I'd like us to make a small four-wheeled robot car chassis on mecanum wheels, the kind that drives ahead, slides sideways and turns on the spot. It's for school clubs and hobby builders, who add their own controller, driver, sensors and battery. A school-supply distributor will take about 20,000 a year and reopens the price every year, so this is a cheap product and has to stay one. Every piece and every minute of handwork will come up in those talks.

It has to fit a storage tray that leaves 190 mm of length, 160 mm of width and 70 mm of height, and weigh no more than 500 g bare. On a flat, dry indoor floor it should carry 1 kg at 0.5 m/s. Each wheel should give 0.08 N m before it stalls. Builders run it from a 6 V pack through a driver good for 1.5 A per motor. Things also get piled on it in the cupboard, so it must stand on a level floor with 10 kg spread over the top. The top has to take boards on M3 standoffs, and a Raspberry Pi (holes 58 by 49 mm). People will want to count wheel travel later with a fork light barrier that has a 5 mm gap; one pulse every 12 mm or better is enough. A pupil should be able to take a wheel off with one small screwdriver.

We're a press and plastics shop. Our moulds open straight, with no side slides, and assembly is by hand with simple fixtures.

## Design

I start with the loads. The bare chassis should come to about 0.4 kg, so with 1 kg aboard each wheel carries 1.4 × 9.81 / 4 = 3.4 N. Standing under 10 kg, it carries (98 + 4) / 4 = 25.5 N. The second case sizes the structure and the first sizes the drive.

**Motors and footprint**

I buy the drive whole. The common TT gear motor at 1:48 runs on 3 to 6 V, turns at 240 rpm unloaded, stalls at 0.08 N m and draws 1.3 A there, inside the driver's 1.5 A. Its shaft comes out on both sides, so the wheel takes one end and a counting disc the other. A small metal-geared motor would have a stiffer steel shaft, but usually only one end of it, and I expect it to cost more. The 1:120 version of the TT motor would turn at 96 rpm, which is 0.30 m/s on a 60 mm wheel and too slow.

The wheels are 60 mm. At the running torque of 0.02 N m, a quarter of stall, the speed falls to about 180 rpm, or 0.57 m/s. Four wheels then push with 4 × 0.02 / 0.03 = 2.7 N, a fifth of the loaded weight; the car's own drag has still to be measured against that. An 80 mm wheel breaks the 70 mm height limit. A 48 mm wheel reaches only 0.6 m/s unloaded and drops below 0.5 under the same push.

The motors lie along the chassis with their tails toward the middle. The rotor ends stop 3.6 mm apart at a wheelbase of 110 mm, so the car is 170 mm long. The gearboxes' outer faces are 74 mm apart, which leaves 18.4 mm between the inner shaft ends.

**One sheet for the frame**

The deck is one piece of 2 mm aluminium 5052-H32 with four tabs bent down, one for each motor. A flat plate with separate brackets would need four more pieces and their screws. A full channel would close the sides at mid-length, where the motor leads gather. In steel the deck would weigh about 224 g instead of 77 g and take the car past 500 g.

The worst bending is along the centreline, with the 10 kg there and the wheels touching at the outer ends of their treads: 51 N × 63.5 mm over a section of 118.4 × 2² / 6 = 79 mm³ gives 41 MPa. Sheet of 1 mm would see four times that, close to yield at about 190 MPa.

At 20,000 a year a blanking die pays, and the tabs are bent on the brake at an inside radius of 2 mm. A notch 1.6 mm wide and 3 mm deep beside each tab reaches 1 mm past the start of the bend, and the deck's ends step in as far, so that the flat edges don't tear or bulge. The deck is anodised black.

A Raspberry Pi sits with two holes over the 3.8 mm holes at 11 mm behind the middle and two over the outer slots, 49 mm further forward. Its M2.5 screws need washers there. The board overhangs one side above a wheel, so it wants standoffs of 10 mm or more. A 14 mm hole passes the motor plugs.

**A wheel that closes over its rollers**

Each wheel has nine rollers at 45 degrees. Their pins lie at 45 degrees to the way a hub mould opens, and we have no slides. A one-piece hub would need eighteen slanted holes and something to keep each pin in. I split the hub at its middle plane instead. The inner half is moulded with dimples, and its nine lugs are drilled. The outer half has notches that face the middle plane, so the mould forms them, and they come down over the pins as the wheel closes. Three screws hold the halves. The price is nine drilled holes and three screws a wheel.

The pins are 2 mm drawn steel wire, C10C, 31 mm long and zinc plated. One end is knurled and pressed 3 mm into the inner lug; the plain end lies 2.4 mm deep in the outer one. With a whole wheel's standing load on one roller, the pin sees 25.5 × 25.6 / 4 = 163 N mm over 0.785 mm³, or 208 MPa, which drawn C10C takes, as it yields at about 300 MPa.

Each roller is a PA6 core with a TPE tread of 80 Shore A moulded over it: the core runs on the pin and the tread grips the floor. The car needs 720,000 rollers a year, or 45,000 shots in a 16-cavity tool for the cores and as many for the treads. The hubs, couplings and discs are moulded in ABS. Two wheels have right-hand rollers and two left-hand, placed so that the top rollers form an X.

**Ten kilos on a plastic shaft**

The motor's acetal shaft is the weak link. The floor contact wanders about 8 mm to each side of the wheel's middle as one roller hands over to the next. At worst it acts 24.6 mm beyond the root of the shaft's flats. When driving, 3.4 N there and the slanted rollers' side push of 0.67 N at 30 mm give 84 + 20 = 104 N mm over about 10 mm³, or 10 MPa. With 25.5 N it would be 63 MPa, about where acetal yields.

I can't change the shaft, so I give the wheel a stop. The hub's inner rim stands 0.8 mm from the tab. Under the heavy load the wheel leans about 3 degrees, the rim lands on the tab and the shaft bends no further. I estimate about 36 MPa then, still to be tested. When driving, bearing play of 0.2 mm over the 18.8 mm gearbox moves the rim by about 0.2 mm and leaves 0.6 mm for the shaft's bend. At 10 MPa against 36 that bend is 0.6 × 10 / 36 = 0.2 mm, so the rim should run clear.

An ABS coupling carries the drive out through the tab: a flatted socket on the shaft and a hexagon in the hub. One central screw, 2.2 × 20, goes 6 mm into the shaft's end and clamps the wheel against the coupling's shoulder.

**Counting and wiring**

The disc has 20 slots, which gives 188.5 / 20 = 9.4 mm of travel a pulse. It is 2.55 mm thick for the 5 mm fork, and crush ribs hold it on the flats. It stands 1.9 mm from the gearbox and slides out to 6.4 mm to let a fork's arm, up to 5 mm thick, in behind it.

Each motor has a 100 nF capacitor and two 26 AWG leads, tied to the can so that the solder joints carry no pull. The spare length lies coiled under the deck and ends in a keyed 3 A plug. The builder's driver must cut a lasting 0.65 A, or a blocked motor burns. A driver good for 1.5 A lets the 1.3 A of a stall through, so before release each motor must get a thermal cut-out, proven in a stall test; the model that follows has none yet. A resettable fuse in the lead is no way round it: each 0.1 ohm added to the motor's 6 / 1.3 = 4.6 ohms takes 2% off a stall torque that has nothing to spare. A bimetal switch adds next to none, but it has to lie on the can, which is bare for only 8.7 mm between gearbox and cap, and the tie runs there. Its size, its seat and the temperature at which it opens are still to be worked out, as the can warms later than the winding.

**Assembly and service**

The capacitor, leads, tie and disc go on the motor first. The motor comes up from below into its tab, where a peg locates it, and two M3 screws go in from outside with plain nuts on the open inner side. The button heads sit outside the edge of the wheel's rim. For a wheel, the pins are pressed into the inner half, greased rollers slide on, and the outer half is screwed down from the motor side. Couplings, wheels and wheel screws come last. To change a roller, the wheel comes off and its three hub screws come out.

**Check against the brief**

- Size: met, 170 × 141 × 60 mm over the wheels, in a tray of 190 × 160 × 70 mm.
- Mass, 500 g at most: met by estimate at about 0.4 kg (deck 77 g, motors 118 g, wheels about 190 g, the rest about 28 g); to be weighed.
- 1 kg at 0.5 m/s: 0.57 m/s worked out with the full 6 V at the motors. Each volt lost on the way takes off 0.13 m/s, so the driver and leads must lose less than 0.5 V. To be tested, sideways and turning on the spot too.
- 0.08 N m a wheel, 6 V and 1.5 A: the current is met by the motor's rating, the torque only with the full 6 V at the motor's terminals. The driver and the leads take 2% off it for each 0.1 ohm, so through them it falls short. That stays open: either we find a motor with more stall torque within 1.5 A, or the buyer agrees to count the torque with 6 V at the motor's terminals.
- A motor blocked for long on the 1.5 A driver: missed. It burns unless the driver cuts a lasting 0.65 A, and the cut-out has to be settled before release.
- 10 kg standing: to be tested, above all for creep of the shaft; if it keeps a lean, the rim's 0.8 mm gap must shrink. The sums hold only on a level floor with the load on all four wheels; if two wheels take it all, the pins see twice the stress, 416 MPa, and bend. Before release the sharing has to be worked out, or the pins need a harder wire.
- M3 boards and Raspberry Pi: met, with the washers and standoffs above.
- Pulse every 12 mm: met, 9.4 mm. The builder has to bring a bracket for the fork and set the disc to it.
- Wheel off with one screwdriver: met, one screw. It cuts its own thread in plastic, so it won't stand endless refitting; how many times it does has to be found by trial.
- Straight moulds and hand assembly: met, with the drilling as the extra step.
- Low cost: not costed; piece prices and assembly minutes have to be worked out before the price talks. The 36 rollers are where most of the handwork lies.

I accept three more limits. The hub's lugs clear the floor by only 1.3 mm, so this is a car for smooth floors. The gearbox isn't sealed. There is no brake beyond gear friction and the driver.

design.py (build123d, millimetres) builds the pieces and their assembly, and ends with product, the parts list, where each made piece names the folder of its shop programs. Its other words: bodies: what moves as one, the first standing still; joins: how the copies of a body hold; joints: a tree, each at 0 in the pose drawn; rolls: how it runs on the floor; cables: drawn only; order: each copy with the way it comes from, and how far; show: about six seconds of the product at work; along: threaded on before the wire is fixed; carries: the load of its use; yearly: how many are made in a year; spec: the ratings, loads, sizes and flows of such a product; drives: what moves each axis; tools: tool points with their payload.

FILE: design.py
"""Four-wheel mecanum chassis: an aluminium deck, four 1:48 TT gear motors, four 60 mm wheels and four encoder discs."""
import functools
import math

from build123d import *


DRAFT = 1  # degrees, on moulded walls
BORE_DRAFT = 0.5  # degrees, on ribs, bores and seats
RUN_PLAY = 0.2  # on the diameter of moulded running fits
SEAT_PLAY = 0.1  # on the diameter of moulded seats
LEAD_IN = 0.3

# Layout: the front is +y
WHEEL_D = 60
WHEELBASE = 110
TRACK = 111
AXLE_Z = WHEEL_D / 2

# Deck
SHEET = 2
DECK_W = 74  # also the width between the tabs
DECK_L = 140
DECK_TOP = 50.5
BEND_R = 2
RELIEF_W, RELIEF_PAST, RELIEF_R = 1.6, 1, 0.75  # a notch beside each tab reaches past its bend
END_CORNER = 0.5  # the deck's ends step in as far as the notches
TAB_FROM, TAB_TO = 26, 69  # from the middle of the deck
TAB_DEPTH = 34
TAB_CORNER = 6
SLOT_W = 4.2
SLOT_END = 63
OUTER_SLOT_X, OUTER_SLOT_L = 29, 34.5  # 58 apart, as the holes of a Raspberry Pi
INNER_SLOT_X, INNER_SLOT_L = 13.2, 38.5
CABLE_HOLE_D, CABLE_HOLE_Y = 14, 43.5
DECK_HOLE_D = 3.8
BOARD_HOLE_X = 22
DECK_HOLES = [(0, 27.5), (0, 8), (-OUTER_SLOT_X, -11), (OUTER_SLOT_X, -11),
              (BOARD_HOLE_X, -27.5), (-BOARD_HOLE_X, -40.5), (-BOARD_HOLE_X, -56), (BOARD_HOLE_X, -56)]
TAB_SHAFT_HOLE = 10.5  # passes the coupling
TAB_PEG_HOLE = 4.5  # for the TT gear motor's peg
TAB_SCREW_HOLE = 3.4  # M3 clearance

# Gear motor, bought whole: TT 1:48. The output shaft is z, the wheel lies at +z, the nose at +x
CASE_T = 18.8
CASE_W = 22.5
CASE_NOSE, CASE_BACK = 11.3, 25.7  # from the shaft
NOSE_R, BACK_R, CASE_EDGE = 4.5, 0.8, 0.4
LUG_L, LUG_W, LUG_T, LUG_HOLE = 4.8, 5.2, 2.9, 2.4
MOUNT_X, MOUNT_Y, MOUNT_HOLE = -20.5, 8.75, 3.2  # TT mounting holes for M3, 17.5 apart
PEG_X, PEG_D, PEG_H = -11, 4, 2  # locates the case in the tab
CASE_SCREW_X, CASE_SCREW_Y = -22.8, 5
DOWEL_NOSE, DOWEL_BACK, DOWEL_D, DOWEL_DEPTH = (8.3, 8.3), (-23.8, 9.2), 1.5, 2  # small holes in the corners of the broad sides
SOCKET_D, SOCKET_T, SOCKET_END = 22.2, 17.2, 37  # holds the motor
HOOK_X, HOOK_L, HOOK_W, HOOK_H = -31.5, 3.5, 5, 2
HOOK_LIP, HOOK_GAP, HOOK_WINDOW = 0.6, 1, 1.5  # the lip over the strap, and the window under it
CASE_HALF = CASE_T / 2

# Fasteners
TAPPER_D, TAPPER_PILOT, TAPPER_CLEAR, TAPPER_WELL = 2.2, 1.75, 2.4, 4.5  # ST2.2; the pilot narrows from its mouth
TAPPER_HEAD_D, TAPPER_HEAD_H = 4.2, 1.83
CASE_SCREW_L, HUB_SCREW_L, WHEEL_SCREW_L = 13, 9.5, 20
CASE_SCREW_SEAT = CASE_HALF - 2
M3_D, M3_L, M3_HEAD_D, M3_HEAD_H, M3_KEY = 3, 28, 5.7, 1.65, 2  # button heads, which the wheels pass over
NUT_AF, NUT_H = 5.5, 2.4  # plain nuts: they run on freely, and the screws are tightened from outside

# Output shaft, TT standard: 5.4 with two flats 3.7 apart
SHAFT_D, SHAFT_FLATS, SHAFT_OUT = 5.4, 3.7, 9
SHAFT_END = CASE_HALF + SHAFT_OUT
FLATS_Z = 11.3  # where the flats begin, at both ends
SHAFT_HOLE, SHAFT_HOLE_DEPTH = 1.8, 7  # for the wheel screw

# The gear motor's size 130 motor, lying along x behind the case
MOTOR_D, MOTOR_FLATS, CAN_L, CAP_L = 20.1, 15.1, 20, 5
TAIL_BOSS_D, TAIL_BOSS_H = 10, 2
ROTOR_D, ROTOR_OUT = 2, 0.5  # the rotor's shaft stands out of the tail
KEY_L, KEY_W, KEY_DEPTH = 1.6, 4.5, 1  # the cap's keys lie in notches of the can
CLAW_L, CLAW_W = 0.8, 2  # the can's claws are bent into grooves of the cap
MOTOR_PLAY = 0.1
CAP_EDGE = 2
TERMINAL_Y, TERMINAL_W, TERMINAL_T, TERMINAL_H = 5.6, 1.8, 0.3, 3.4
MOTOR_TAIL = -CASE_BACK - CAN_L - CAP_L
TERMINAL_X = MOTOR_TAIL + 3
TERMINAL_Z = -MOTOR_FLATS / 2 - TERMINAL_H + 1
STRAP_T, STRAP_TIP, STRAP_TIP_W, STRAP_TAIL_W, STRAP_RING_D = 0.8, -29.5, 9.5, 8, 14
STRAP_STRETCH = 0.35  # it follows the cap's round edge, is this much too short, and pulls the motor onto its seat
STRAP_TAIL = MOTOR_TAIL + STRAP_STRETCH
TIE_X, TIE_W, TIE_T, TIE_HEAD = -42.75, 2.5, 1, (4.7, 3.6, 5)  # binds the leads to the can and relieves the terminals
CAPACITOR_D, CAPACITOR_T, CAPACITOR_WIRE = 4.5, 2, 0.5
LEAD_D = 1.2  # 26 AWG
PLUG_W, PLUG_T, PLUG_L, PLUG_PITCH = 5.7, 4.1, 7.5, 2.5  # JST XH, two poles
COIL_AT, COIL_R, COIL_PITCH, COIL_QUARTERS = (-36.6, 3, -20.3), 6, 3, 12  # the leads' spare length lies coiled under the deck
LEAD_BEND = 4
PLUG_AT = (COIL_AT[0] - COIL_PITCH * COIL_QUARTERS / 4, 9.5, COIL_AT[2] + COIL_R)  # in the case's frame, with y toward the deck

# Encoder disc. It is pushed home on the flats, and slides out along them by up to 4.5 to take a light barrier's fork
DISC_D, DISC_T = 25.75, 2.55
DISC_SLOTS, DISC_SLOT_W, DISC_SLOT_IN, DISC_SLOT_OUT = 20, 1.3, 7.6, 11.4
DISC_GRIP, DISC_RIB_D, DISC_RIB_X = 0.22, 0.8, 1.1  # four crush ribs bite on the flats

# Coupling
COUPLING_D, COUPLING_L, COUPLING_SOCKET_L, COUPLING_DEPTH = 9, 20.5, 10, 8.5
COUPLING_ROUND = 1.6  # its mouth passes over the round of the shaft
PUSH_PLAY = 0.02  # the socket narrows to a push fit on the shaft's tip
HEX_AF, HEX_PLAY = 6.7, 0.1

# Rollers. The wheel's axis is z, the first roller's middle lies on +x
ROLLERS, ROLLER_ANGLE = 9, 45
ROLLER_D, ROLLER_END_D, ROLLER_L, ROLLER_EDGE = 11.5, 8.7, 24.6, 0.5  # the barrels' outlines make one circle
SEAM_W, SEAM_H = 0.3, 0.06  # parting bead round the tread
CORE_L, CORE_MID_D, CORE_END_D = 25.2, 6.6, 5.4
CORE_BORE, CORE_LAND = 2.15, 5.6  # the bore is straight in the middle, and drafted only beyond
THRUST_D = 4  # the core's ends narrow to a small ring that bears on the lugs; rings and bore are greased
PIN_D, PIN_L, PIN_KNURL_L = 2, 31, 2.4
PIN_DEPTH, PIN_DRILL, DRILL_POINT = 3, 5 / 64 * IN, 118  # the knurled end is pressed to the floor of a bore in the inner lug
PIN_END_PLAY = 0.3  # the plain end lies in a notch of the outer lug
NOTCH_R, NOTCH_FLARE = 0.5, 12  # the notch widens by this angle below the pin, and so finds it as the hub closes
ROLLER_R = (WHEEL_D - ROLLER_D) / 2

# Hub halves, each drawn from the wheel's middle plane toward +z
RIM_GAP = 0.8  # to the tab. Under a heavy standing load the wheel leans 3 degrees, its rim lands on the tab, and the shaft bends no further
INNER_HALF, OUTER_HALF = (TRACK - DECK_W) / 2 - SHEET - RIM_GAP, 15  # heights of the rims
RECESS_D, FLOOR_Z, HUB_WALL = 35.5, 8, 1.2
BARREL_R = 17.3
WAIST_Z = 10  # where rim and lugs are widest
RIM = [(BARREL_R, 3), (18.8, 6.2), (22, WAIST_Z), (21.1, 12.3)]  # radius, height
RIM_TOP_R = 19
LUG_HEAD_R, LUG_WAIST_R, LUG_TAIL_R, LUG_BLEND = 3.6, 3, 1.3, 2
LUG_CLEAR = 1.3  # the lugs stay this far inside the rollers' circle
LUG_HEAD, LUG_TAIL = (WHEEL_D / 2 - LUG_CLEAR - LUG_HEAD_R, 23), (19, 54)  # radius, and degrees from the roller's middle
GUSSET_ANGLE = 25
GUSSET = [(WAIST_Z, 19.5, 7, 3.4), (1.5, 16.8, 0.9, 0.8)]  # height, radius, half length and half width
LUG_FACE = CORE_L / 2 + 0.2  # along the roller
PIN_FOOT = LUG_FACE + PIN_DEPTH  # the pin's inner end, from the roller's middle
ROOM_END_R, ROOM_TAPER, ROOM_L = 5, 8, 16  # the scoop round each roller's end
HUB_BOSS_D = 10.6
HUB_SCREWS, HUB_SCREW_R, HUB_SCREW_SEAT = 3, 10.6, 6
POST_D, WELL_BOSS_D, SPIGOT_H, RIB_T = 4.6, 7, 4.5, 1.3  # the spigots guide the outer half before it meets the pins
HEX_DEPTH, WHEEL_SCREW_SEAT = 3, 4.5
CAP_D, CAP_Z = 8, 12.5  # boss round the wheel screw
SPOKE_PAIRS, SPOKE_SPREAD, SPOKE_T, SPOKE_Z = 5, 13, 1.3, 11.5

# Each corner: side (x), end (y), and the angle at which its wheel stands
CORNERS = {"front left": (-1, 1, 3), "front right": (1, 1, 18), "rear right": (1, -1, -133), "rear left": (-1, -1, 120)}

UP = (Align.CENTER, Align.CENTER, Align.MIN)
DOWN = (Align.CENTER, Align.CENTER, Align.MAX)


def tan(degrees):
    return math.tan(math.radians(degrees))


def polar(radius, degrees, z=0):
    return Vector(radius * math.cos(math.radians(degrees)), radius * math.sin(math.radians(degrees)), z)


def peg(d, z0, z1, at=(0, 0), draft=BORE_DRAFT):
    """A round boss or core pin, d across at z0, that narrows toward z1."""
    return Solid.make_cone(d / 2, d / 2 - abs(z1 - z0) * tan(draft), abs(z1 - z0), Plane((*at, z0), z_dir=(0, 0, z1 - z0)))


def mouth(d, z, way, at=(0, 0)):
    """The lead-in of a hole that enters the face at z and runs up (way 1) or down (way -1)."""
    return peg(d + 2 * LEAD_IN, z, z + way * 1.5 * LEAD_IN, at, 45)


def pilot_hole(z0, z1, at=(0, 0)):
    """A cored hole with a lead-in, in which a tapping screw cuts its thread."""
    return peg(TAPPER_PILOT, z0, z1, at).fuse(mouth(TAPPER_PILOT, z0, math.copysign(1, z1 - z0), at))


def flatted(d, flats):
    """A circle with two flats that face along y."""
    with BuildSketch() as outline:
        Circle(d / 2)
        Rectangle(d + 1, flats, mode=Mode.INTERSECT)
    return outline.sketch


# ---------------------------------------------------------------- deck

BEND_X = DECK_W / 2 - BEND_R  # where the bends begin
RELIEF_X = BEND_X - RELIEF_PAST
DECK_SLOTS = [(sx * OUTER_SLOT_X, sy * (SLOT_END - OUTER_SLOT_L / 2), OUTER_SLOT_L) for sx in (-1, 1) for sy in (-1, 1)] \
    + [(sx * INNER_SLOT_X, SLOT_END - INNER_SLOT_L / 2, INNER_SLOT_L) for sx in (-1, 1)]
TAB_HOLES = [(WHEELBASE / 2, AXLE_Z, TAB_SHAFT_HOLE), (WHEELBASE / 2 + PEG_X, AXLE_Z, TAB_PEG_HOLE),
             *[(WHEELBASE / 2 + MOUNT_X, AXLE_Z + s * MOUNT_Y, TAB_SCREW_HOLE) for s in (-1, 1)]]  # y, z, diameter
RELIEF_CORNERS = [(DECK_W / 2, TAB_FROM - RELIEF_W), (RELIEF_X, TAB_FROM - RELIEF_W), (RELIEF_X, TAB_FROM)]
END_CORNERS = [(RELIEF_X, TAB_TO), (RELIEF_X, DECK_L / 2)]


def make_deck():
    bend_z = DECK_TOP - SHEET - BEND_R
    bend_axis = Axis((BEND_X, 0, bend_z), (0, 1, 0))
    tab_y, tab_l, tab_h = (TAB_FROM + TAB_TO) / 2, TAB_TO - TAB_FROM, bend_z - DECK_TOP + TAB_DEPTH
    with BuildPart() as deck:
        # one quarter: flat top with its reliefs, bend and tab
        with BuildSketch(Plane.XY.offset(DECK_TOP)) as top:
            Polygon((0, 0), (DECK_W / 2, 0), *RELIEF_CORNERS, (BEND_X, TAB_FROM), (BEND_X, TAB_TO), *END_CORNERS, (0, DECK_L / 2), align=None)
            for places, radius in ((RELIEF_CORNERS, RELIEF_R), (END_CORNERS, END_CORNER)):
                fillet([top.vertices().sort_by_distance(at)[0] for at in places], radius)
        extrude(amount=-SHEET)
        with BuildSketch(Plane.YZ.offset(BEND_X)):
            with Locations((tab_y, DECK_TOP - SHEET / 2)):
                Rectangle(tab_l, SHEET)
        revolve(axis=bend_axis, revolution_arc=90)
        with BuildSketch(Plane.YZ.offset(DECK_W / 2)) as tab:
            with Locations((tab_y, bend_z - tab_h / 2)):
                Rectangle(tab_l, tab_h)
            fillet(tab.vertices().group_by(Axis.Y)[0], TAB_CORNER)
            for y, z, d in TAB_HOLES:
                with Locations((y, z)):
                    Circle(d / 2, mode=Mode.SUBTRACT)
        extrude(amount=SHEET)
        mirror(about=Plane.XZ)
        mirror(about=Plane.YZ)
        # slots and holes for the builder's boards
        with BuildSketch(Plane.XY.offset(DECK_TOP)):
            for x, y, length in DECK_SLOTS:
                with Locations((x, y)):
                    SlotOverall(length, SLOT_W, rotation=90)
            with Locations((0, CABLE_HOLE_Y)):
                Circle(CABLE_HOLE_D / 2)
            with Locations(*DECK_HOLES):
                Circle(DECK_HOLE_D / 2)
        extrude(amount=-SHEET, mode=Mode.SUBTRACT)
    return deck.part


# ---------------------------------------------------------------- gear motor (bought, with its gears inside) and its wiring

MOUNTS = [(MOUNT_X, s * MOUNT_Y) for s in (-1, 1)]
CASE_SCREWS = [(CASE_SCREW_X, s * CASE_SCREW_Y) for s in (-1, 1)]


@functools.cache
def case_half():
    """What both halves share, drawn from the seam toward +z."""
    with BuildPart() as half:
        with BuildSketch() as outline:
            with Locations(((CASE_NOSE - CASE_BACK) / 2, 0)):
                Rectangle(CASE_NOSE + CASE_BACK, CASE_W)
            fillet(outline.vertices().group_by(Axis.X)[-1], NOSE_R)
            fillet(outline.vertices().group_by(Axis.X)[0], BACK_R)
        extrude(amount=CASE_HALF, taper=DRAFT)
        fillet(half.edges().group_by(Axis.Z)[-1], CASE_EDGE)
        # nose lug
        with BuildSketch():
            with Locations((CASE_NOSE + LUG_L / 2 - 0.5, 0)):
                RectangleRounded(LUG_L + 1, LUG_W, CASE_EDGE)
            with Locations((CASE_NOSE + LUG_L / 2, 0)):
                Circle(LUG_HOLE / 2, mode=Mode.SUBTRACT)
        extrude(amount=LUG_T / 2)
        # motor socket, with the strap's hook and its ramp
        with BuildSketch(Plane.YZ.offset(1 - CASE_BACK)):
            add(flatted(SOCKET_D, SOCKET_T))
            split(bisect_by=Plane.XZ, keep=Keep.BOTTOM)
        extrude(amount=CASE_BACK - SOCKET_END - 1)
        with BuildSketch(Plane.XZ):
            flat, top = SOCKET_T / 2, SOCKET_T / 2 + HOOK_H
            Polygon((HOOK_X + HOOK_LIP, flat), (HOOK_X + HOOK_LIP, top), (HOOK_X - 1, top), (HOOK_X - HOOK_L, flat), align=None)
        extrude(amount=HOOK_W / 2, both=True)
        with BuildSketch(Plane.YZ.offset(-CASE_BACK)):
            add(flatted(MOTOR_D + MOTOR_PLAY, MOTOR_FLATS + MOTOR_PLAY))
        extrude(amount=-CAN_L, mode=Mode.SUBTRACT)
        with Locations((HOOK_X + HOOK_WINDOW / 2, 0)):
            Box(HOOK_WINDOW, HOOK_W + 0.4, SOCKET_T / 2 + HOOK_GAP, align=UP, mode=Mode.SUBTRACT)
        # shaft bearing and mounting holes
        Hole((SHAFT_D + RUN_PLAY) / 2)
        with Locations(*MOUNTS):
            Hole(MOUNT_HOLE / 2)
        with Locations(*[(x, s * y, CASE_HALF) for x, y in (DOWEL_NOSE, DOWEL_BACK) for s in (-1, 1)]):
            Cylinder(DOWEL_D / 2, DOWEL_DEPTH, align=DOWN, mode=Mode.SUBTRACT)
    return half.part


def make_case_cover():
    with BuildPart() as cover:
        add(case_half())
        add(peg(PEG_D, CASE_HALF, CASE_HALF + PEG_H, (PEG_X, 0), DRAFT))
        chamfer(cover.edges().group_by(Axis.Z)[-1], LEAD_IN)
        with Locations(*[(*at, CASE_HALF) for at in CASE_SCREWS]):
            CounterBoreHole(TAPPER_CLEAR / 2, TAPPER_WELL / 2, CASE_HALF - CASE_SCREW_SEAT)
    return cover.part


def make_case_base():
    with BuildPart() as base:
        mirror(case_half(), about=Plane.XY)
        with Locations(*CASE_SCREWS):
            Cylinder(TAPPER_D / 2, CASE_SCREW_L - CASE_SCREW_SEAT + 1, align=DOWN, mode=Mode.SUBTRACT)
    return base.part


def strap_side(grow):
    """Half the strap's inner outline (x, z), moved outward by grow: tail, corner, socket's end and tip."""
    socket = SOCKET_T / 2 + grow
    return [(STRAP_TAIL - grow, 0), (STRAP_TAIL - grow, MOTOR_FLATS / 2 + grow), (-SOCKET_END, socket), (STRAP_TIP, socket)]


def strap_profile(grow):
    side = strap_side(grow)[1:]
    with BuildSketch() as profile:
        Polygon(*side[::-1], *[(x, -z) for x, z in side], align=None)
        fillet(profile.vertices().group_by(Axis.X)[0], CAP_EDGE + grow)
    return profile.sketch


def strap_window():
    """The opening that drops over a hook."""
    return Solid.make_box(HOOK_L + 0.5, HOOK_W + 0.4, CASE_T, Plane((HOOK_X - HOOK_L - 0.5, -HOOK_W / 2 - 0.2, MOTOR_FLATS / 2)))


def make_strap():
    back = STRAP_TAIL - STRAP_T
    with BuildPart() as strap:
        with BuildSketch(Plane.XZ):
            add(strap_profile(STRAP_T))
            add(strap_profile(0), mode=Mode.SUBTRACT)
        extrude(amount=STRAP_TIP_W, both=True)
        with BuildSketch():
            Polygon((back, -STRAP_TAIL_W / 2), (STRAP_TIP, -STRAP_TIP_W / 2), (STRAP_TIP, STRAP_TIP_W / 2), (back, STRAP_TAIL_W / 2), align=None)
        extrude(amount=CASE_T, both=True, mode=Mode.INTERSECT)
        # ring round the motor's rear bearing
        with BuildSketch(Plane.YZ.offset(back)):
            Circle(STRAP_RING_D / 2)
        extrude(amount=STRAP_T)
        with BuildSketch(Plane.YZ.offset(back)):
            Circle((TAIL_BOSS_D + RUN_PLAY) / 2)
        extrude(amount=STRAP_T, mode=Mode.SUBTRACT)
        add([strap_window(), strap_window().rotate(Axis.X, 180)], mode=Mode.SUBTRACT)
    return strap.part


def make_output_shaft():
    with BuildPart() as shaft:
        Cylinder(SHAFT_D / 2, 2 * FLATS_Z)
        with BuildSketch():
            add(flatted(SHAFT_D, SHAFT_FLATS))
        extrude(amount=SHAFT_END, both=True)
        ends = shaft.edges().group_by(Axis.Z)
        chamfer(ends[0] + ends[-1], LEAD_IN)
        with Locations((0, 0, SHAFT_END), (0, 0, -SHAFT_END)):
            Cylinder(SHAFT_HOLE / 2, 2 * SHAFT_HOLE_DEPTH, mode=Mode.SUBTRACT)
    return shaft.part


def cap_keys():
    """The cap's two keys, each forked round a claw of the can."""
    seam = MOTOR_TAIL + CAP_L
    with BuildPart() as keys:
        with BuildSketch(Plane.YZ.offset(seam)):
            Circle(MOTOR_D / 2)
            Circle(MOTOR_D / 2 - KEY_DEPTH, mode=Mode.SUBTRACT)
            Rectangle(2 * MOTOR_D, KEY_W, mode=Mode.INTERSECT)
        extrude(amount=KEY_L)
        with Locations((seam + KEY_L, 0, 0)):
            Box(2 * CLAW_L, 2 * MOTOR_D, CLAW_W, mode=Mode.SUBTRACT)
    return keys.part


def make_motor_can():
    with BuildPart() as can:
        with BuildSketch(Plane.YZ.offset(-CASE_BACK)):
            add(flatted(MOTOR_D, MOTOR_FLATS))
        extrude(amount=-CAN_L)
        fillet(can.edges().group_by(Axis.X)[-1], 0.9)
        add(cap_keys(), mode=Mode.SUBTRACT)
        with BuildSketch(Plane.YZ.offset(MOTOR_TAIL + CAP_L)):
            Circle(ROTOR_D / 2)
        extrude(amount=-CAP_L - TAIL_BOSS_H - ROTOR_OUT)
    return can.part


def make_motor_cap():
    with BuildPart() as cap:
        with BuildSketch(Plane.YZ.offset(MOTOR_TAIL)):
            add(flatted(MOTOR_D, MOTOR_FLATS))
        extrude(amount=CAP_L)
        fillet(cap.edges().group_by(Axis.X)[0], CAP_EDGE)
        with BuildSketch(Plane.YZ.offset(MOTOR_TAIL)):
            with GridLocations(MOTOR_D, 0, 2, 1):
                Rectangle(2 * KEY_DEPTH, CLAW_W)
        extrude(amount=CAP_L - CLAW_L, mode=Mode.SUBTRACT)
        add(cap_keys())
        with BuildSketch(Plane.YZ.offset(MOTOR_TAIL)):
            Circle(TAIL_BOSS_D / 2)
        extrude(amount=-TAIL_BOSS_H)
        with BuildSketch(Plane.YZ):
            Circle(ROTOR_D / 2)
        extrude(amount=MOTOR_TAIL - TAIL_BOSS_H, mode=Mode.SUBTRACT)
    return cap.part


def make_motor_terminal():
    with BuildPart() as terminal:
        with BuildSketch(Plane.YZ) as tag:
            with Locations((0, -(MOTOR_FLATS + TERMINAL_H) / 2)):
                Rectangle(TERMINAL_W, TERMINAL_H)
            fillet(tag.vertices().group_by(Axis.Y)[0], 0.7)
            with Locations((0, TERMINAL_Z)):
                Circle(0.4, mode=Mode.SUBTRACT)
        extrude(amount=TERMINAL_T / 2, both=True)
    return terminal.part


def make_capacitor():
    """Ceramic disc; its wires lie against the terminals' backs."""
    with BuildPart() as capacitor:
        with Locations((0, 0, -CAPACITOR_D / 2 + CAPACITOR_WIRE * 2)):
            Cylinder(CAPACITOR_D / 2, CAPACITOR_T, rotation=(0, 90, 0))
        fillet(capacitor.edges().filter_by(GeomType.CIRCLE), 0.8)
        Cylinder(CAPACITOR_WIRE / 2, 2 * TERMINAL_Y + TERMINAL_W / 2, rotation=(90, 0, 0))
    return capacitor.part


def make_cable_tie():
    """Drawn tight round can, strap and leads, with its tail cut flush; the head lies at +y."""
    (x0, z0), (x1, z1) = strap_side(STRAP_T)[1:3]
    over_strap = 2 * (z0 + (z1 - z0) * (TIE_X - x0) / (x1 - x0))
    with BuildPart() as tie:
        with Locations((0, (MOTOR_D + TIE_HEAD[1]) / 2, 0)):
            Box(*TIE_HEAD)
        fillet(tie.edges().filter_by(Axis.Y), TIE_T)
        with BuildSketch(Plane.YZ):
            add(flatted(MOTOR_D + 2 * TIE_T, over_strap + 2 * TIE_T))
            add(flatted(MOTOR_D, over_strap), mode=Mode.SUBTRACT)
        extrude(amount=TIE_W / 2, both=True)
    return tie.part


def make_plug():
    """JST XH housing; the leads enter at x = 0, and two ribs key it."""
    with BuildPart() as plug:
        with Locations((PLUG_L / 2, 0, 0)):
            Box(PLUG_L, PLUG_W, PLUG_T)
        with Locations((0.4, 0, 0)):
            Box(0.8, PLUG_W + 1.6, PLUG_T)
        with Locations(*[(PLUG_L / 2, s * (PLUG_W / 2 - 0.6), PLUG_T / 2) for s in (-1, 1)]):
            Box(PLUG_L - 2, 0.8, 0.7, align=UP)
        with Locations(*[(PLUG_L, s * PLUG_PITCH / 2, 0) for s in (-1, 1)]):
            Box(8, 1, 1, mode=Mode.SUBTRACT)
    return plug.part


# ---------------------------------------------------------------- encoder disc and coupling

def make_encoder_disc():
    with BuildPart() as disc:
        with BuildSketch():
            Circle(DISC_D / 2)
            add(flatted(SHAFT_D + SEAT_PLAY, SHAFT_FLATS + SEAT_PLAY), mode=Mode.SUBTRACT)
            with PolarLocations((DISC_SLOT_IN + DISC_SLOT_OUT) / 2, DISC_SLOTS):
                Rectangle(DISC_SLOT_OUT - DISC_SLOT_IN, DISC_SLOT_W, mode=Mode.SUBTRACT)
        extrude(amount=DISC_T)
        chamfer([e for e in disc.edges().group_by(Axis.Z)[-1] if (e @ 0).length < SHAFT_D], LEAD_IN)
        with GridLocations(2 * DISC_RIB_X, SHAFT_FLATS - DISC_GRIP + DISC_RIB_D, 2, 2):
            Cylinder(DISC_RIB_D / 2, DISC_T - 2 * LEAD_IN, align=UP)
    return disc.part


def hexagon(af):
    with BuildSketch() as outline:
        RegularPolygon(af / 2, 6, major_radius=False)
    return outline.sketch


def coupling_socket():
    """The TT shaft's shape with its play: a round mouth, then the two flats."""
    z0, z1 = -COUPLING_SOCKET_L, COUPLING_DEPTH - COUPLING_SOCKET_L
    bore, flat = SHAFT_D + PUSH_PLAY + 2 * COUPLING_DEPTH * tan(BORE_DRAFT), (SHAFT_FLATS + PUSH_PLAY) / 2
    with BuildPart() as socket:
        add([peg(bore, z0, z1), mouth(bore, z0, 1)])
        with BuildSketch(Plane.YZ):
            for side in (-1, 1):
                Polygon((side * (flat + (COUPLING_DEPTH - COUPLING_ROUND) * tan(BORE_DRAFT)), z0 + COUPLING_ROUND), (side * bore, z0 + COUPLING_ROUND),
                        (side * bore, z1), (side * flat, z1), align=None)
        extrude(amount=bore, both=True, mode=Mode.SUBTRACT)
    return socket.part


def make_coupling():
    """The shoulder lies on z = 0; the socket below takes the TT shaft, the hexagon above enters the hub."""
    with BuildPart() as coupling:
        add(peg(COUPLING_D, 0, -COUPLING_SOCKET_L))
        with BuildSketch():
            add(hexagon(HEX_AF))
        extrude(amount=COUPLING_L - COUPLING_SOCKET_L, taper=BORE_DRAFT)
        chamfer(coupling.edges().group_by(Axis.Z)[-1], LEAD_IN)
        add(coupling_socket(), mode=Mode.SUBTRACT)
        add(peg(TAPPER_CLEAR + 0.25, COUPLING_L - COUPLING_SOCKET_L, COUPLING_DEPTH - COUPLING_SOCKET_L), mode=Mode.SUBTRACT)
    return coupling.part


# ---------------------------------------------------------------- wheel

def roller_plane(hand=1):
    """The first roller's middle: z along its pin, x away from the wheel's axis. hand: 1 for a right-hand helix."""
    return Plane((ROLLER_R, 0, 0), x_dir=(1, 0, 0), z_dir=(0, hand * tan(ROLLER_ANGLE), 1))


PIN_BORE_DEPTH = PIN_DEPTH - ((PIN_DRILL - PIN_D) / 2 + LEAD_IN) / tan(DRILL_POINT / 2)  # at full size; the pin's chamfer seats in the drill's cone


def core_outside():
    """A double cone, which keys the tread along its axis, with a thrust ring at each end."""
    with BuildPart() as cone:
        Cone(CORE_MID_D / 2, CORE_END_D / 2, ROLLER_L / 2, align=UP)
        with Locations((0, 0, ROLLER_L / 2)):
            Cone(CORE_END_D / 2, THRUST_D / 2, (CORE_L - ROLLER_L) / 2, align=UP)
        mirror(about=Plane.XY)
    return cone.part


def make_roller_core():
    with BuildPart() as core:
        add(core_outside())
        Hole(CORE_BORE / 2)
        for way in (-1, 1):
            add(peg(CORE_BORE, way * CORE_LAND / 2, way * CORE_L / 2, draft=-BORE_DRAFT), mode=Mode.SUBTRACT)
    return core.part


def make_roller_pin():
    """The end at z = 0 is knurled."""
    with BuildPart() as pin:
        Cylinder(PIN_D / 2, PIN_L, align=UP)
        chamfer(pin.edges().filter_by(GeomType.CIRCLE), LEAD_IN)
    return pin.part


def make_roller_tread():
    with BuildPart() as tread:
        with BuildSketch(Plane.XZ) as profile:
            with BuildLine():
                ThreePointArc((ROLLER_END_D / 2, -ROLLER_L / 2), (ROLLER_D / 2 - SEAM_H, 0), (ROLLER_END_D / 2, ROLLER_L / 2))
                Polyline((ROLLER_END_D / 2, ROLLER_L / 2), (0, ROLLER_L / 2), (0, -ROLLER_L / 2), (ROLLER_END_D / 2, -ROLLER_L / 2))
            make_face()
            fillet(profile.vertices().group_by(Axis.X)[-1], ROLLER_EDGE)
        revolve(axis=Axis.Z)
        Cylinder(ROLLER_D / 2, SEAM_W)
        add(core_outside(), mode=Mode.SUBTRACT)
    return tread.part


def lug():
    """The teardrop that carries one end of the first roller."""
    head, tail = polar(*LUG_HEAD, WAIST_Z), polar(*LUG_TAIL, WAIST_Z)
    length, diagonal = (head - tail).length, LUG_HEAD_R * math.sqrt(0.5)
    with BuildPart() as drop:
        with BuildSketch(Plane(tail, x_dir=head - tail, z_dir=(0, 0, -1))):
            with BuildLine():
                back = Spline((-LUG_TAIL_R, 0), (0, LUG_TAIL_R), (length / 2, LUG_WAIST_R), (length, LUG_HEAD_R),
                              (length + diagonal, diagonal), (length + LUG_HEAD_R, 0))
                Line(back @ 1, back @ 0)
            make_face()
        revolve(axis=Axis(tail, head - tail))
    return drop.part


def gusset():
    """The rib that props the lug on the barrel, between two rollers."""
    with BuildPart() as rib:
        for z, radius, length, width in GUSSET:
            with BuildSketch(Plane.XY.offset(z)):
                with PolarLocations(radius, 1, GUSSET_ANGLE):
                    Ellipse(length, width, rotation=180)
        loft(ruled=True)
    return rib.part


@functools.cache
def roller_room():
    """The scoop round the first roller's end. It opens toward the middle plane, so that the halves close over the rollers."""
    with BuildPart() as room:
        for along in (LUG_FACE, LUG_FACE - ROOM_L):
            r = ROOM_END_R + (LUG_FACE - along) * tan(ROOM_TAPER)
            with BuildSketch(roller_plane().offset(along)):
                with BuildLine():
                    ThreePointArc((-r, 0), (0, -r), (r, 0))
                    Polyline((r, 0), (r, 2 * ROOM_END_R), (-r, 2 * ROOM_END_R), (-r, 0))
                make_face()
        loft(ruled=True)
    return room.part


def pin_bore(d, depth):
    """A hole with a drill's point in the face of the first inner lug, d across down to that depth."""
    floor = LUG_FACE + depth
    with BuildPart() as bore:
        with BuildSketch(Plane.XZ):
            Polygon((0, LUG_FACE - 1), (d / 2, LUG_FACE - 1), (d / 2, floor), (0, floor + d / 2 / tan(DRILL_POINT / 2)), align=None)
        revolve(axis=Axis.Z)
    return roller_plane() * bore.part


def pin_spot():
    """A moulded dimple that centres the drill, and stays as the bore's lead-in."""
    return pin_bore(PIN_DRILL + 4 * LEAD_IN, -LEAD_IN / tan(DRILL_POINT / 2))


@functools.cache
def pin_notch():
    """The notch in an outer lug. It comes down over the first pin's plain end, and its far wall stands against the pin's chamfer."""
    r, end, plane = (PIN_D + SEAT_PLAY) / 2, PIN_L - PIN_FOOT + PIN_END_PLAY, roller_plane()
    far = plane.from_local_coords((0, PIN_D / 2 - LEAD_IN, end))
    throat = plane.from_local_coords((0, r / 2, LUG_FACE)).Z
    with BuildPart() as notch:
        for z, grow in ((OUTER_HALF, 0), (throat, 0), (throat - ROOM_END_R, ROOM_END_R * tan(NOTCH_FLARE))):
            with BuildSketch(Plane.XY.offset(z)):
                with Locations((ROLLER_R, far.Y - ROOM_END_R / 2)):
                    RectangleRounded(2 * (r + grow), ROOM_END_R + 2 * grow, NOTCH_R)
        loft(ruled=True)
        # roof, with two flanks at 45 degrees that touch the pin's circle
        with BuildSketch(plane.offset(end)):
            ridge = r * tan(45 / 2)
            Polygon((-ridge, -r), (ridge, -r), (ridge + ROOM_L, ROOM_L - r), (-ridge - ROOM_L, ROOM_L - r), align=None)
        extrude(amount=LUG_FACE - end - 1, mode=Mode.INTERSECT)
    return notch.part


def round_the_hub(shape):
    return [shape.rotate(Axis.Z, k * 360 / ROLLERS) for k in range(ROLLERS)]


@functools.cache
def hub_rim(height):
    """Rim, lugs, floor and barrel of a right-hand hub half."""
    with BuildPart() as rim:
        with BuildSketch(Plane.XZ):
            with BuildLine():
                Spline(*RIM, (RIM_TOP_R, height), tangents=((0.05, 1), (-0.6, 1)))
                Polyline((RIM_TOP_R, height), (0, height), (0, 0), (BARREL_R - RIM[0][1] * tan(DRAFT), 0), RIM[0])
            make_face()
        revolve(axis=Axis.Z)
        ring, lugs = rim.part, round_the_hub(lug())
        add(lugs)
        fillet(new_edges(ring, *lugs, combined=rim.part), LUG_BLEND)
        add(round_the_hub(gusset()))
        add(peg(RECESS_D, height, FLOOR_Z, draft=DRAFT), mode=Mode.SUBTRACT)
        fillet([e for e in rim.edges().filter_by(GeomType.CIRCLE) if e.radius > BARREL_R and e.arc_center.Z > FLOOR_Z - 0.1], 0.5)
        add(peg(2 * (BARREL_R - HUB_WALL), 0, FLOOR_Z - HUB_WALL, draft=DRAFT), mode=Mode.SUBTRACT)
        add(round_the_hub(roller_room()), mode=Mode.SUBTRACT)
    return rim.part


HUB_SCREW_PLACES = [tuple(polar(HUB_SCREW_R, k * 360 / HUB_SCREWS))[:2] for k in range(HUB_SCREWS)]


@functools.cache
def hub_half(height, boss_d):
    """The rim with its middle boss, screw bosses and ribs."""
    under = FLOOR_Z - HUB_WALL
    with BuildPart() as half:
        add(hub_rim(height))
        add(peg(HUB_BOSS_D, under, 0, draft=DRAFT))
        add([peg(boss_d, under, 0, at) for at in HUB_SCREW_PLACES])
        with BuildSketch(Plane.XY.offset(under)):
            with PolarLocations((HUB_BOSS_D / 2 + BARREL_R - HUB_WALL) / 2, HUB_SCREWS):
                Rectangle(BARREL_R - HUB_WALL - HUB_BOSS_D / 2 + 1, RIB_T)
        extrude(amount=1 - under, taper=BORE_DRAFT)
    return half.part


@functools.cache
def inner_hub_moulding():
    """The right-hand inner half before its lugs are drilled."""
    with BuildPart() as hub:
        add(hub_half(INNER_HALF, WELL_BOSS_D))
        add(round_the_hub(pin_spot()), mode=Mode.SUBTRACT)
        with BuildSketch(Plane.XY.offset(FLOOR_Z)):
            add(hexagon(HEX_AF + HEX_PLAY))
        extrude(amount=-FLOOR_Z, taper=BORE_DRAFT, mode=Mode.SUBTRACT)
        for at in HUB_SCREW_PLACES:
            add(peg(TAPPER_WELL, FLOOR_Z, HUB_SCREW_SEAT, at), mode=Mode.SUBTRACT)
            add(peg(TAPPER_CLEAR + 0.1, 0, HUB_SCREW_SEAT, at), mode=Mode.SUBTRACT)
            add(peg(POST_D, 0, SPIGOT_H, at), mode=Mode.SUBTRACT)
            add(mouth(POST_D, 0, 1, at), mode=Mode.SUBTRACT)
    return hub.part


@functools.cache
def make_inner_hub_right():
    with BuildPart() as hub:
        add(inner_hub_moulding())
        # each bore holds its pin by itself, before the roller goes on
        add(round_the_hub(pin_bore(PIN_DRILL, PIN_BORE_DEPTH)), mode=Mode.SUBTRACT)
    return hub.part


@functools.cache
def make_outer_hub_right():
    spoke_l = RECESS_D / 2 + 0.5 - CAP_D / 4
    with BuildPart() as hub:
        add(hub_half(OUTER_HALF, POST_D))
        add(round_the_hub(pin_notch()), mode=Mode.SUBTRACT)
        add([peg(POST_D - 2 * (FLOOR_Z - HUB_WALL) * tan(BORE_DRAFT), 0, -SPIGOT_H, at) for at in HUB_SCREW_PLACES])
        # twin spokes round the wheel screw's boss
        add(peg(CAP_D, FLOOR_Z, CAP_Z, draft=DRAFT))
        for side in (-1, 1):
            with BuildSketch(Plane.XY.offset(FLOOR_Z - 0.5)):
                with PolarLocations(CAP_D / 4 + spoke_l / 2, SPOKE_PAIRS, start_angle=side * SPOKE_SPREAD):
                    Rectangle(spoke_l, SPOKE_T)
            extrude(amount=SPOKE_Z - FLOOR_Z + 0.5, taper=DRAFT)
        with BuildSketch():
            add(hexagon(HEX_AF + HEX_PLAY - 2 * FLOOR_Z * tan(BORE_DRAFT)))
        extrude(amount=HEX_DEPTH, taper=BORE_DRAFT, mode=Mode.SUBTRACT)
        add(peg(TAPPER_CLEAR + 0.1, 0, WHEEL_SCREW_SEAT), mode=Mode.SUBTRACT)
        add(peg(TAPPER_WELL + 0.4, CAP_Z, WHEEL_SCREW_SEAT), mode=Mode.SUBTRACT)
        add([pilot_hole(-SPIGOT_H, FLOOR_Z - HUB_WALL, at) for at in HUB_SCREW_PLACES], mode=Mode.SUBTRACT)
    return hub.part


def make_inner_hub_left():
    with BuildPart() as hub:
        mirror(make_inner_hub_right(), about=Plane.XZ)
    return hub.part


def make_outer_hub_left():
    with BuildPart() as hub:
        mirror(make_outer_hub_right(), about=Plane.XZ)
    return hub.part


# ---------------------------------------------------------------- fasteners (bought)

def make_motor_screw():
    with BuildPart() as screw:
        with BuildSketch(Plane.XZ):
            with BuildLine():
                dome = RadiusArc((M3_HEAD_D / 2, 0.25), (0.6 * M3_KEY, M3_HEAD_H), -M3_D)
                Polyline(dome @ 1, (0, M3_HEAD_H), (0, 0), (M3_HEAD_D / 2, 0), dome @ 0)
            make_face()
        revolve(axis=Axis.Z)
        with BuildSketch(Plane.XY.offset(M3_HEAD_H)):
            add(hexagon(M3_KEY))
        extrude(amount=-M3_KEY / 2, mode=Mode.SUBTRACT)
        Cylinder(M3_D / 2, M3_L, align=DOWN)
        chamfer(screw.edges().group_by(Axis.Z)[0], LEAD_IN)
    return screw.part


def make_tapping_screw(length):
    point = 0.8 * TAPPER_D
    with BuildPart() as screw:
        Cylinder(TAPPER_HEAD_D / 2, TAPPER_HEAD_H, align=UP)
        fillet(screw.edges().group_by(Axis.Z)[-1], TAPPER_HEAD_H / 2)
        with Locations((0, 0, TAPPER_HEAD_H)):
            for turn in (0, 90):
                Box(TAPPER_HEAD_D / 2, TAPPER_HEAD_D / 8, TAPPER_HEAD_H, rotation=(0, 0, turn), mode=Mode.SUBTRACT)
        Cylinder(TAPPER_D / 2, length - point, align=DOWN)
        add(peg(TAPPER_D, point - length, -length, draft=25))
    return screw.part


def make_nut():
    with BuildPart() as nut:
        with BuildSketch():
            add(hexagon(NUT_AF))
        extrude(amount=NUT_H)
        Hole(M3_D / 2)
    return nut.part


# ---------------------------------------------------------------- places

class Corner:
    """Where the pieces of one drive and its wheel stand."""

    def __init__(self, number, name):
        self.number, self.name = number, name
        self.side, self.end, angle = CORNERS[name]
        self.hand = -self.side * self.end  # the top rollers form an X
        self.case = Plane((self.side * (DECK_W / 2 - CASE_HALF), self.end * WHEELBASE / 2, AXLE_Z), x_dir=(0, self.end, 0), z_dir=(self.side, 0, 0)).location
        self.shaft = self.case * Rot(0, 0, angle)
        self.wheel = self.shaft * Pos(0, 0, (TRACK - DECK_W) / 2 + CASE_HALF)
        self.inner = self.wheel * Rot(180, 0, 0)
        self.rollers = [self.wheel * Rot(0, 0, k * 360 / ROLLERS) * roller_plane(self.hand).location for k in range(ROLLERS)]
        self.up = self.side * self.end  # the case's y that points to the deck
        self.plug = self.case * Pos(PLUG_AT[0], self.up * PLUG_AT[1], PLUG_AT[2]) * Rot(0, 0, 90 * self.up)
        self.tie = self.case * Pos(TIE_X, 0, 0) * Rot(90 - 90 * self.up, 0, 0)


corners = [Corner(k + 1, name) for k, name in enumerate(CORNERS)]
right_hand = [c for c in corners if c.hand > 0]
left_hand = [c for c in corners if c.hand < 0]

if __name__ == "__main__":
    deck, cover, base, strap = make_deck(), make_case_cover(), make_case_base(), make_strap()
    shaft, can, cap, terminal, capacitor, plug = make_output_shaft(), make_motor_can(), make_motor_cap(), make_motor_terminal(), make_capacitor(), make_plug()
    tie, disc, coupling, core, tread = make_cable_tie(), make_encoder_disc(), make_coupling(), make_roller_core(), make_roller_tread()
    inner_right, outer_right, inner_left, outer_left = make_inner_hub_right(), make_outer_hub_right(), make_inner_hub_left(), make_outer_hub_left()
    motor_screw, nut, roller_pin = make_motor_screw(), make_nut(), make_roller_pin()
    case_screw, hub_screw, wheel_screw = (make_tapping_screw(length) for length in (CASE_SCREW_L, HUB_SCREW_L, WHEEL_SCREW_L))
    assembly = Compound(children=[
        Location() * deck,  # Deck-1
        *[c.case * base for c in corners],  # Case base
        *[c.case * cover for c in corners],  # Case cover
        *[c.case * Pos(*at, CASE_SCREW_SEAT) * case_screw for c in corners for at in CASE_SCREWS],  # Case screw
        *[c.shaft * shaft for c in corners],  # Output shaft
        *[c.case * can for c in corners],  # Motor can
        *[c.case * cap for c in corners],  # Motor cap
        *[c.case * Pos(TERMINAL_X, s * TERMINAL_Y, 0) * terminal for c in corners for s in (-1, 1)],  # Motor terminal
        *[c.case * strap for c in corners],  # Strap
        *[c.case * Pos(TERMINAL_X - (TERMINAL_T + CAPACITOR_WIRE) / 2, 0, TERMINAL_Z) * capacitor for c in corners],  # Capacitor
        *[c.plug * plug for c in corners],  # Plug
        *[c.tie * tie for c in corners],  # Cable tie
        *[c.case * Pos(*at, CASE_HALF + SHEET) * motor_screw for c in corners for at in MOUNTS],  # Motor screw
        *[c.case * Pos(*at, -CASE_HALF) * Rot(180, 0, 0) * nut for c in corners for at in MOUNTS],  # Nut
        *[c.shaft * Pos(0, 0, -FLATS_Z - DISC_T) * disc for c in corners],  # Encoder disc
        *[c.wheel * Pos(0, 0, -FLOOR_Z) * coupling for c in corners],  # Coupling
        *[c.inner * inner_right for c in right_hand],  # Inner hub right
        *[c.wheel * outer_right for c in right_hand],  # Outer hub right
        *[c.inner * inner_left for c in left_hand],  # Inner hub left
        *[c.wheel * outer_left for c in left_hand],  # Outer hub left
        *[c.inner * Pos(*at, HUB_SCREW_SEAT) * hub_screw for c in corners for at in HUB_SCREW_PLACES],  # Hub screw
        *[c.wheel * Pos(0, 0, WHEEL_SCREW_SEAT) * wheel_screw for c in corners],  # Wheel screw
        *[place * Pos(0, 0, -PIN_FOOT) * roller_pin for c in corners for place in c.rollers],  # Roller pin
        *[place * core for c in corners for place in c.rollers],  # Roller core
        *[place * tread for c in corners for place in c.rollers],  # Roller tread
    ])


# ---------------------------------------------------------------- product

MOTOR = "TT gear motor 1:48, 3-6 V, 240 rpm, 1.3 A stalled, shaft on both sides"
STALL_TORQUE = 0.08  # N m at the wheel


def made(name, material, finish, **more):
    return {name: {"folder": name.lower().replace(" ", "_"), "material": material, "finish": finish, **more}}


pieces = {
    **made("Deck", "aluminium 5052-H32", "#33383c anodised aluminium"),
    **made("Encoder disc", "ABS", "black plastic"),
    **made("Coupling", "ABS", "black plastic"),
    **made("Inner hub right", "ABS", "#15171b plastic"),
    **made("Outer hub right", "ABS", "#15171b plastic"),
    **made("Inner hub left", "ABS", "#15171b plastic"),
    **made("Outer hub left", "ABS", "#15171b plastic"),
    **made("Roller core", "PA6", "black plastic"),
    **made("Roller tread", "TPE", "#34363a rubber"),  # the grade is 80 Shore A and bonds to polyamide
    **made("Roller pin", "cold-heading steel C10C", "zinc steel"),
    "Case base": {"bought": MOTOR, "material": "ABS", "finish": "#f0b81e plastic", "grams": 5.2},
    "Case cover": {"bought": MOTOR, "material": "ABS", "finish": "#f0b81e plastic", "grams": 5.2},
    "Case screw": {"bought": MOTOR, "material": "steel", "finish": "zinc steel", "grams": 0.3},
    "Output shaft": {"bought": MOTOR, "material": "acetal (POM)", "finish": "white plastic", "grams": 1},
    "Motor can": {"bought": MOTOR, "material": "steel", "finish": "zinc steel", "grams": 16},
    "Motor cap": {"bought": MOTOR, "material": "nylon", "finish": "black plastic", "grams": 1},
    "Motor terminal": {"bought": MOTOR, "material": "copper", "finish": "copper", "grams": 0.015},
    "Strap": {"bought": MOTOR, "material": "TPE", "finish": "clear", "grams": 0.4, "flexible": True},
    "Capacitor": {"bought": "ceramic disc capacitor 100 nF 50 V", "material": "ceramic", "finish": "#c8782d plastic", "grams": 0.1},
    "Plug": {"bought": "JST XH plug, 2 poles, 3 A", "material": "nylon", "finish": "white plastic", "grams": 0.3},
    "Cable tie": {"bought": "cable tie 2.5 x 100, nylon, 80 N", "material": "nylon", "finish": "black plastic", "grams": 0.3, "flexible": True},
    "Motor screw": {"bought": f"ISO7380 M3x{M3_L}", "finish": "blackened steel"},
    "Nut": {"bought": "ISO4032 M3"},
    "Hub screw": {"bought": f"TAPPING {TAPPER_D}x{HUB_SCREW_L}"},
    "Wheel screw": {"bought": f"TAPPING {TAPPER_D}x{WHEEL_SCREW_L}"},
}


def copies(name, corner, each=1):
    """The names of one corner's copies of a piece."""
    return [f"{name}-{(corner.number - 1) * each + k + 1}" for k in range(each)]


def copy(name, corner):
    return copies(name, corner)[0]


def hub(name, corner):
    hand, group = ("right", right_hand) if corner.hand > 0 else ("left", left_hand)
    return f"{name} hub {hand}-{group.index(corner) + 1}"


def point(place, *local):
    return [round(v, 4) for v in Plane(place).from_local_coords(local or (0, 0, 0))]


def way(place, *local):
    return [round(v, 6) for v in (Plane(place).from_local_coords(local) - place.position).normalized()]


def hinge(name, on, place, axis):
    return {"name": name, "type": "hinge", "on": on, "moves": name, "at": point(place), "axis": axis}


def lead(corner, pole):
    """Soldered to a terminal (pole 1 is nearer the deck), under the tie, through the coil, and crimped in the plug."""
    x0, y0, z0 = COIL_AT
    x, y, z = TIE_X + TIE_W / 2, pole * (STRAP_TIP_W + STRAP_TAIL_W + 2 * LEAD_D) / 4, -(MOTOR_FLATS + LEAD_D) / 2
    route = [((TERMINAL_X + TERMINAL_T / 2, pole * TERMINAL_Y, TERMINAL_Z), (0.6, -0.25 * pole, 0.75)),
             ((x - TIE_W, y, z), (1, 0, 0)), ((x, y, z), (1, 0, 0)),
             ((x + LEAD_BEND, y + 0.2, z - LEAD_BEND), (0, 0.2, -1)) if pole > 0 else ((x + LEAD_BEND, y, z - LEAD_BEND / 2), (0.7, 0.2, -0.7))]
    for k in range(pole > 0, COIL_QUARTERS + 1):
        out, along = polar(COIL_R, 90 * k), polar(2 * math.pi * COIL_R, 90 * k + 90)
        route.append(((x0 - COIL_PITCH * (k + pole) / 4, y0 + out.Y, z0 + out.X), (-COIL_PITCH, along.Y, along.X)))
    route.append(((PLUG_AT[0] - pole * PLUG_PITCH / 2, *PLUG_AT[1:]), (0, 1, 0)))
    through = [["chassis", point(corner.case, p[0], corner.up * p[1], p[2]), way(corner.case, d[0], corner.up * d[1], d[2])] for p, d in route]
    return {"d": LEAD_D, "finish": "red plastic" if pole > 0 else "black plastic", "through": through}


FORWARD = [-1, 0, 0]  # a wheel that turns about this axis rolls toward the front
bodies, joints, joins, drives, wheels, order = {"chassis": ["Deck-1"]}, [], [], [], [], [{"put": ["Deck-1"]}]
for c in corners:
    wheel = f"{c.name} wheel"
    pins, cores, treads = (copies(f"Roller {part}", c, ROLLERS) for part in ("pin", "core", "tread"))
    outward, inward = way(c.case, 0, 0, 1), way(c.case, 0, 0, -1)

    bodies[wheel] = [copy(n, c) for n in ("Output shaft", "Encoder disc", "Coupling", "Wheel screw")] \
        + [hub("Inner", c), hub("Outer", c), *copies("Hub screw", c, HUB_SCREWS), *pins]
    joints.append(hinge(wheel, "chassis", c.shaft, FORWARD))
    for k, place in enumerate(c.rollers):
        bodies[f"{c.name} roller {k + 1}"] = [cores[k], treads[k]]
        joints.append(hinge(f"{c.name} roller {k + 1}", wheel, place, way(place, 0, 0, 1)))
        joins += [[treads[k], cores[k], "overmould"], [pins[k], hub("Inner", c), "press"]]

    joins += [[copy("Encoder disc", c), copy("Output shaft", c), "press"],
              [copy("Cable tie", c), copy("Motor can", c), "tie"],
              *[[copy("Capacitor", c), t, "solder"] for t in copies("Motor terminal", c, 2)]]
    drives.append({"joint": wheel, "by": [copy("Motor can", c), copy("Output shaft", c)], "rated": 0.02, "peak": STALL_TORQUE, "speed": 1440, "brake": False})
    wheels.append([wheel, *treads])

    order += [
        {"group": f"{c.name} gear motor", "steps": [
            {"put": [*[copy(n, c) for n in ("Case base", "Case cover", "Output shaft", "Motor can", "Motor cap", "Strap")],
                     *copies("Case screw", c, 2), *copies("Motor terminal", c, 2)]},
            {"put": [copy("Capacitor", c)], "from": inward, "travel": 10},
            {"put": [copy("Cable tie", c)], "in_place": "tied"},
            {"put": [copy("Encoder disc", c)], "from": inward, "travel": 10}]},
        {"put": [f"@{c.name} gear motor"], "path": [[12 * v for v in inward], [0, 0, -35]]},
        {"put": copies("Motor screw", c, 2), "from": outward, "travel": 35},
        {"put": copies("Nut", c, 2), "from": inward, "travel": 10},
        {"put": [copy("Plug", c)], "from": inward, "travel": 8}]  # it hangs on its two leads until the builder plugs it in
for c in corners:
    pins, cores, treads = (copies(f"Roller {part}", c, ROLLERS) for part in ("pin", "core", "tread"))
    outward, inward, alongs = way(c.case, 0, 0, 1), way(c.case, 0, 0, -1), [way(place, 0, 0, 1) for place in c.rollers]
    order += [
        *[{"group": f"{c.name} roller {k + 1}", "steps": [
            {"put": [cores[k]]},
            {"put": [treads[k]], "from": along, "travel": 28}]} for k, along in enumerate(alongs)],
        {"group": f"{c.name} wheel", "steps": [
            {"put": [hub("Inner", c)]},
            *[{"put": [pins[k]], "from": along, "travel": 30} for k, along in enumerate(alongs)],
            *[{"put": [f"@{c.name} roller {k + 1}"], "from": along, "travel": 32} for k, along in enumerate(alongs)],  # greased, onto its standing pin
            {"put": [hub("Outer", c)], "from": outward, "travel": 20},
            {"put": copies("Hub screw", c, HUB_SCREWS), "from": inward, "travel": 22}]},
        {"put": [copy("Coupling", c)], "from": outward, "travel": 12},
        {"put": [f"@{c.name} wheel"], "from": outward, "travel": 25},
        {"put": [copy("Wheel screw", c)], "from": outward, "travel": 35}]

product = {
    "name": "Mecanum wheel robot car chassis",
    "yearly": 20000,
    "pieces": pieces,
    "bodies": bodies,
    "joins": joins,
    "joints": joints,
    "drives": drives,
    "tools": [{"on": "Deck-1", "at": [0, 0, DECK_TOP], "payload_kg": 1}],
    "rolls": {"along": [0, 1, 0], "wheels": wheels},
    # The kit has no supply, board, sensor or stop button: the builder mounts them on the deck.
    # Motor rail: 3 to 6 V from the builder's battery, switch and fuse; 1 A running free, 5.2 A with all four motors stalled.
    # Each motor (0.25 A free, 1.3 A stalled, 100 nF across its terminals) has a red and a black 26 AWG lead to its own keyed 3 A plug,
    # which goes to one channel of the builder's H-bridge driver; that must cut a lasting 0.65 A, or a blocked motor burns.
    # The slotted discs are read by the builder's light barriers.
    "cables": [lead(c, pole) for c in corners for pole in (1, -1)],
    "order": order,
    "show": [{"move": {"roll": 300}, "seconds": 2}, {"move": {"roll": -100}, "seconds": 2.5}, {"move": {"roll": 0}, "seconds": 1.5}],
    "carries": [{"on": ["Deck-1"], "newtons": 98}],
    "spec": {"size": [140, 170, 60], "grams": 380, "volts": 6, "loads": [{"joint": f"{c.name} wheel", "newton_metres": STALL_TORQUE} for c in corners]},
}
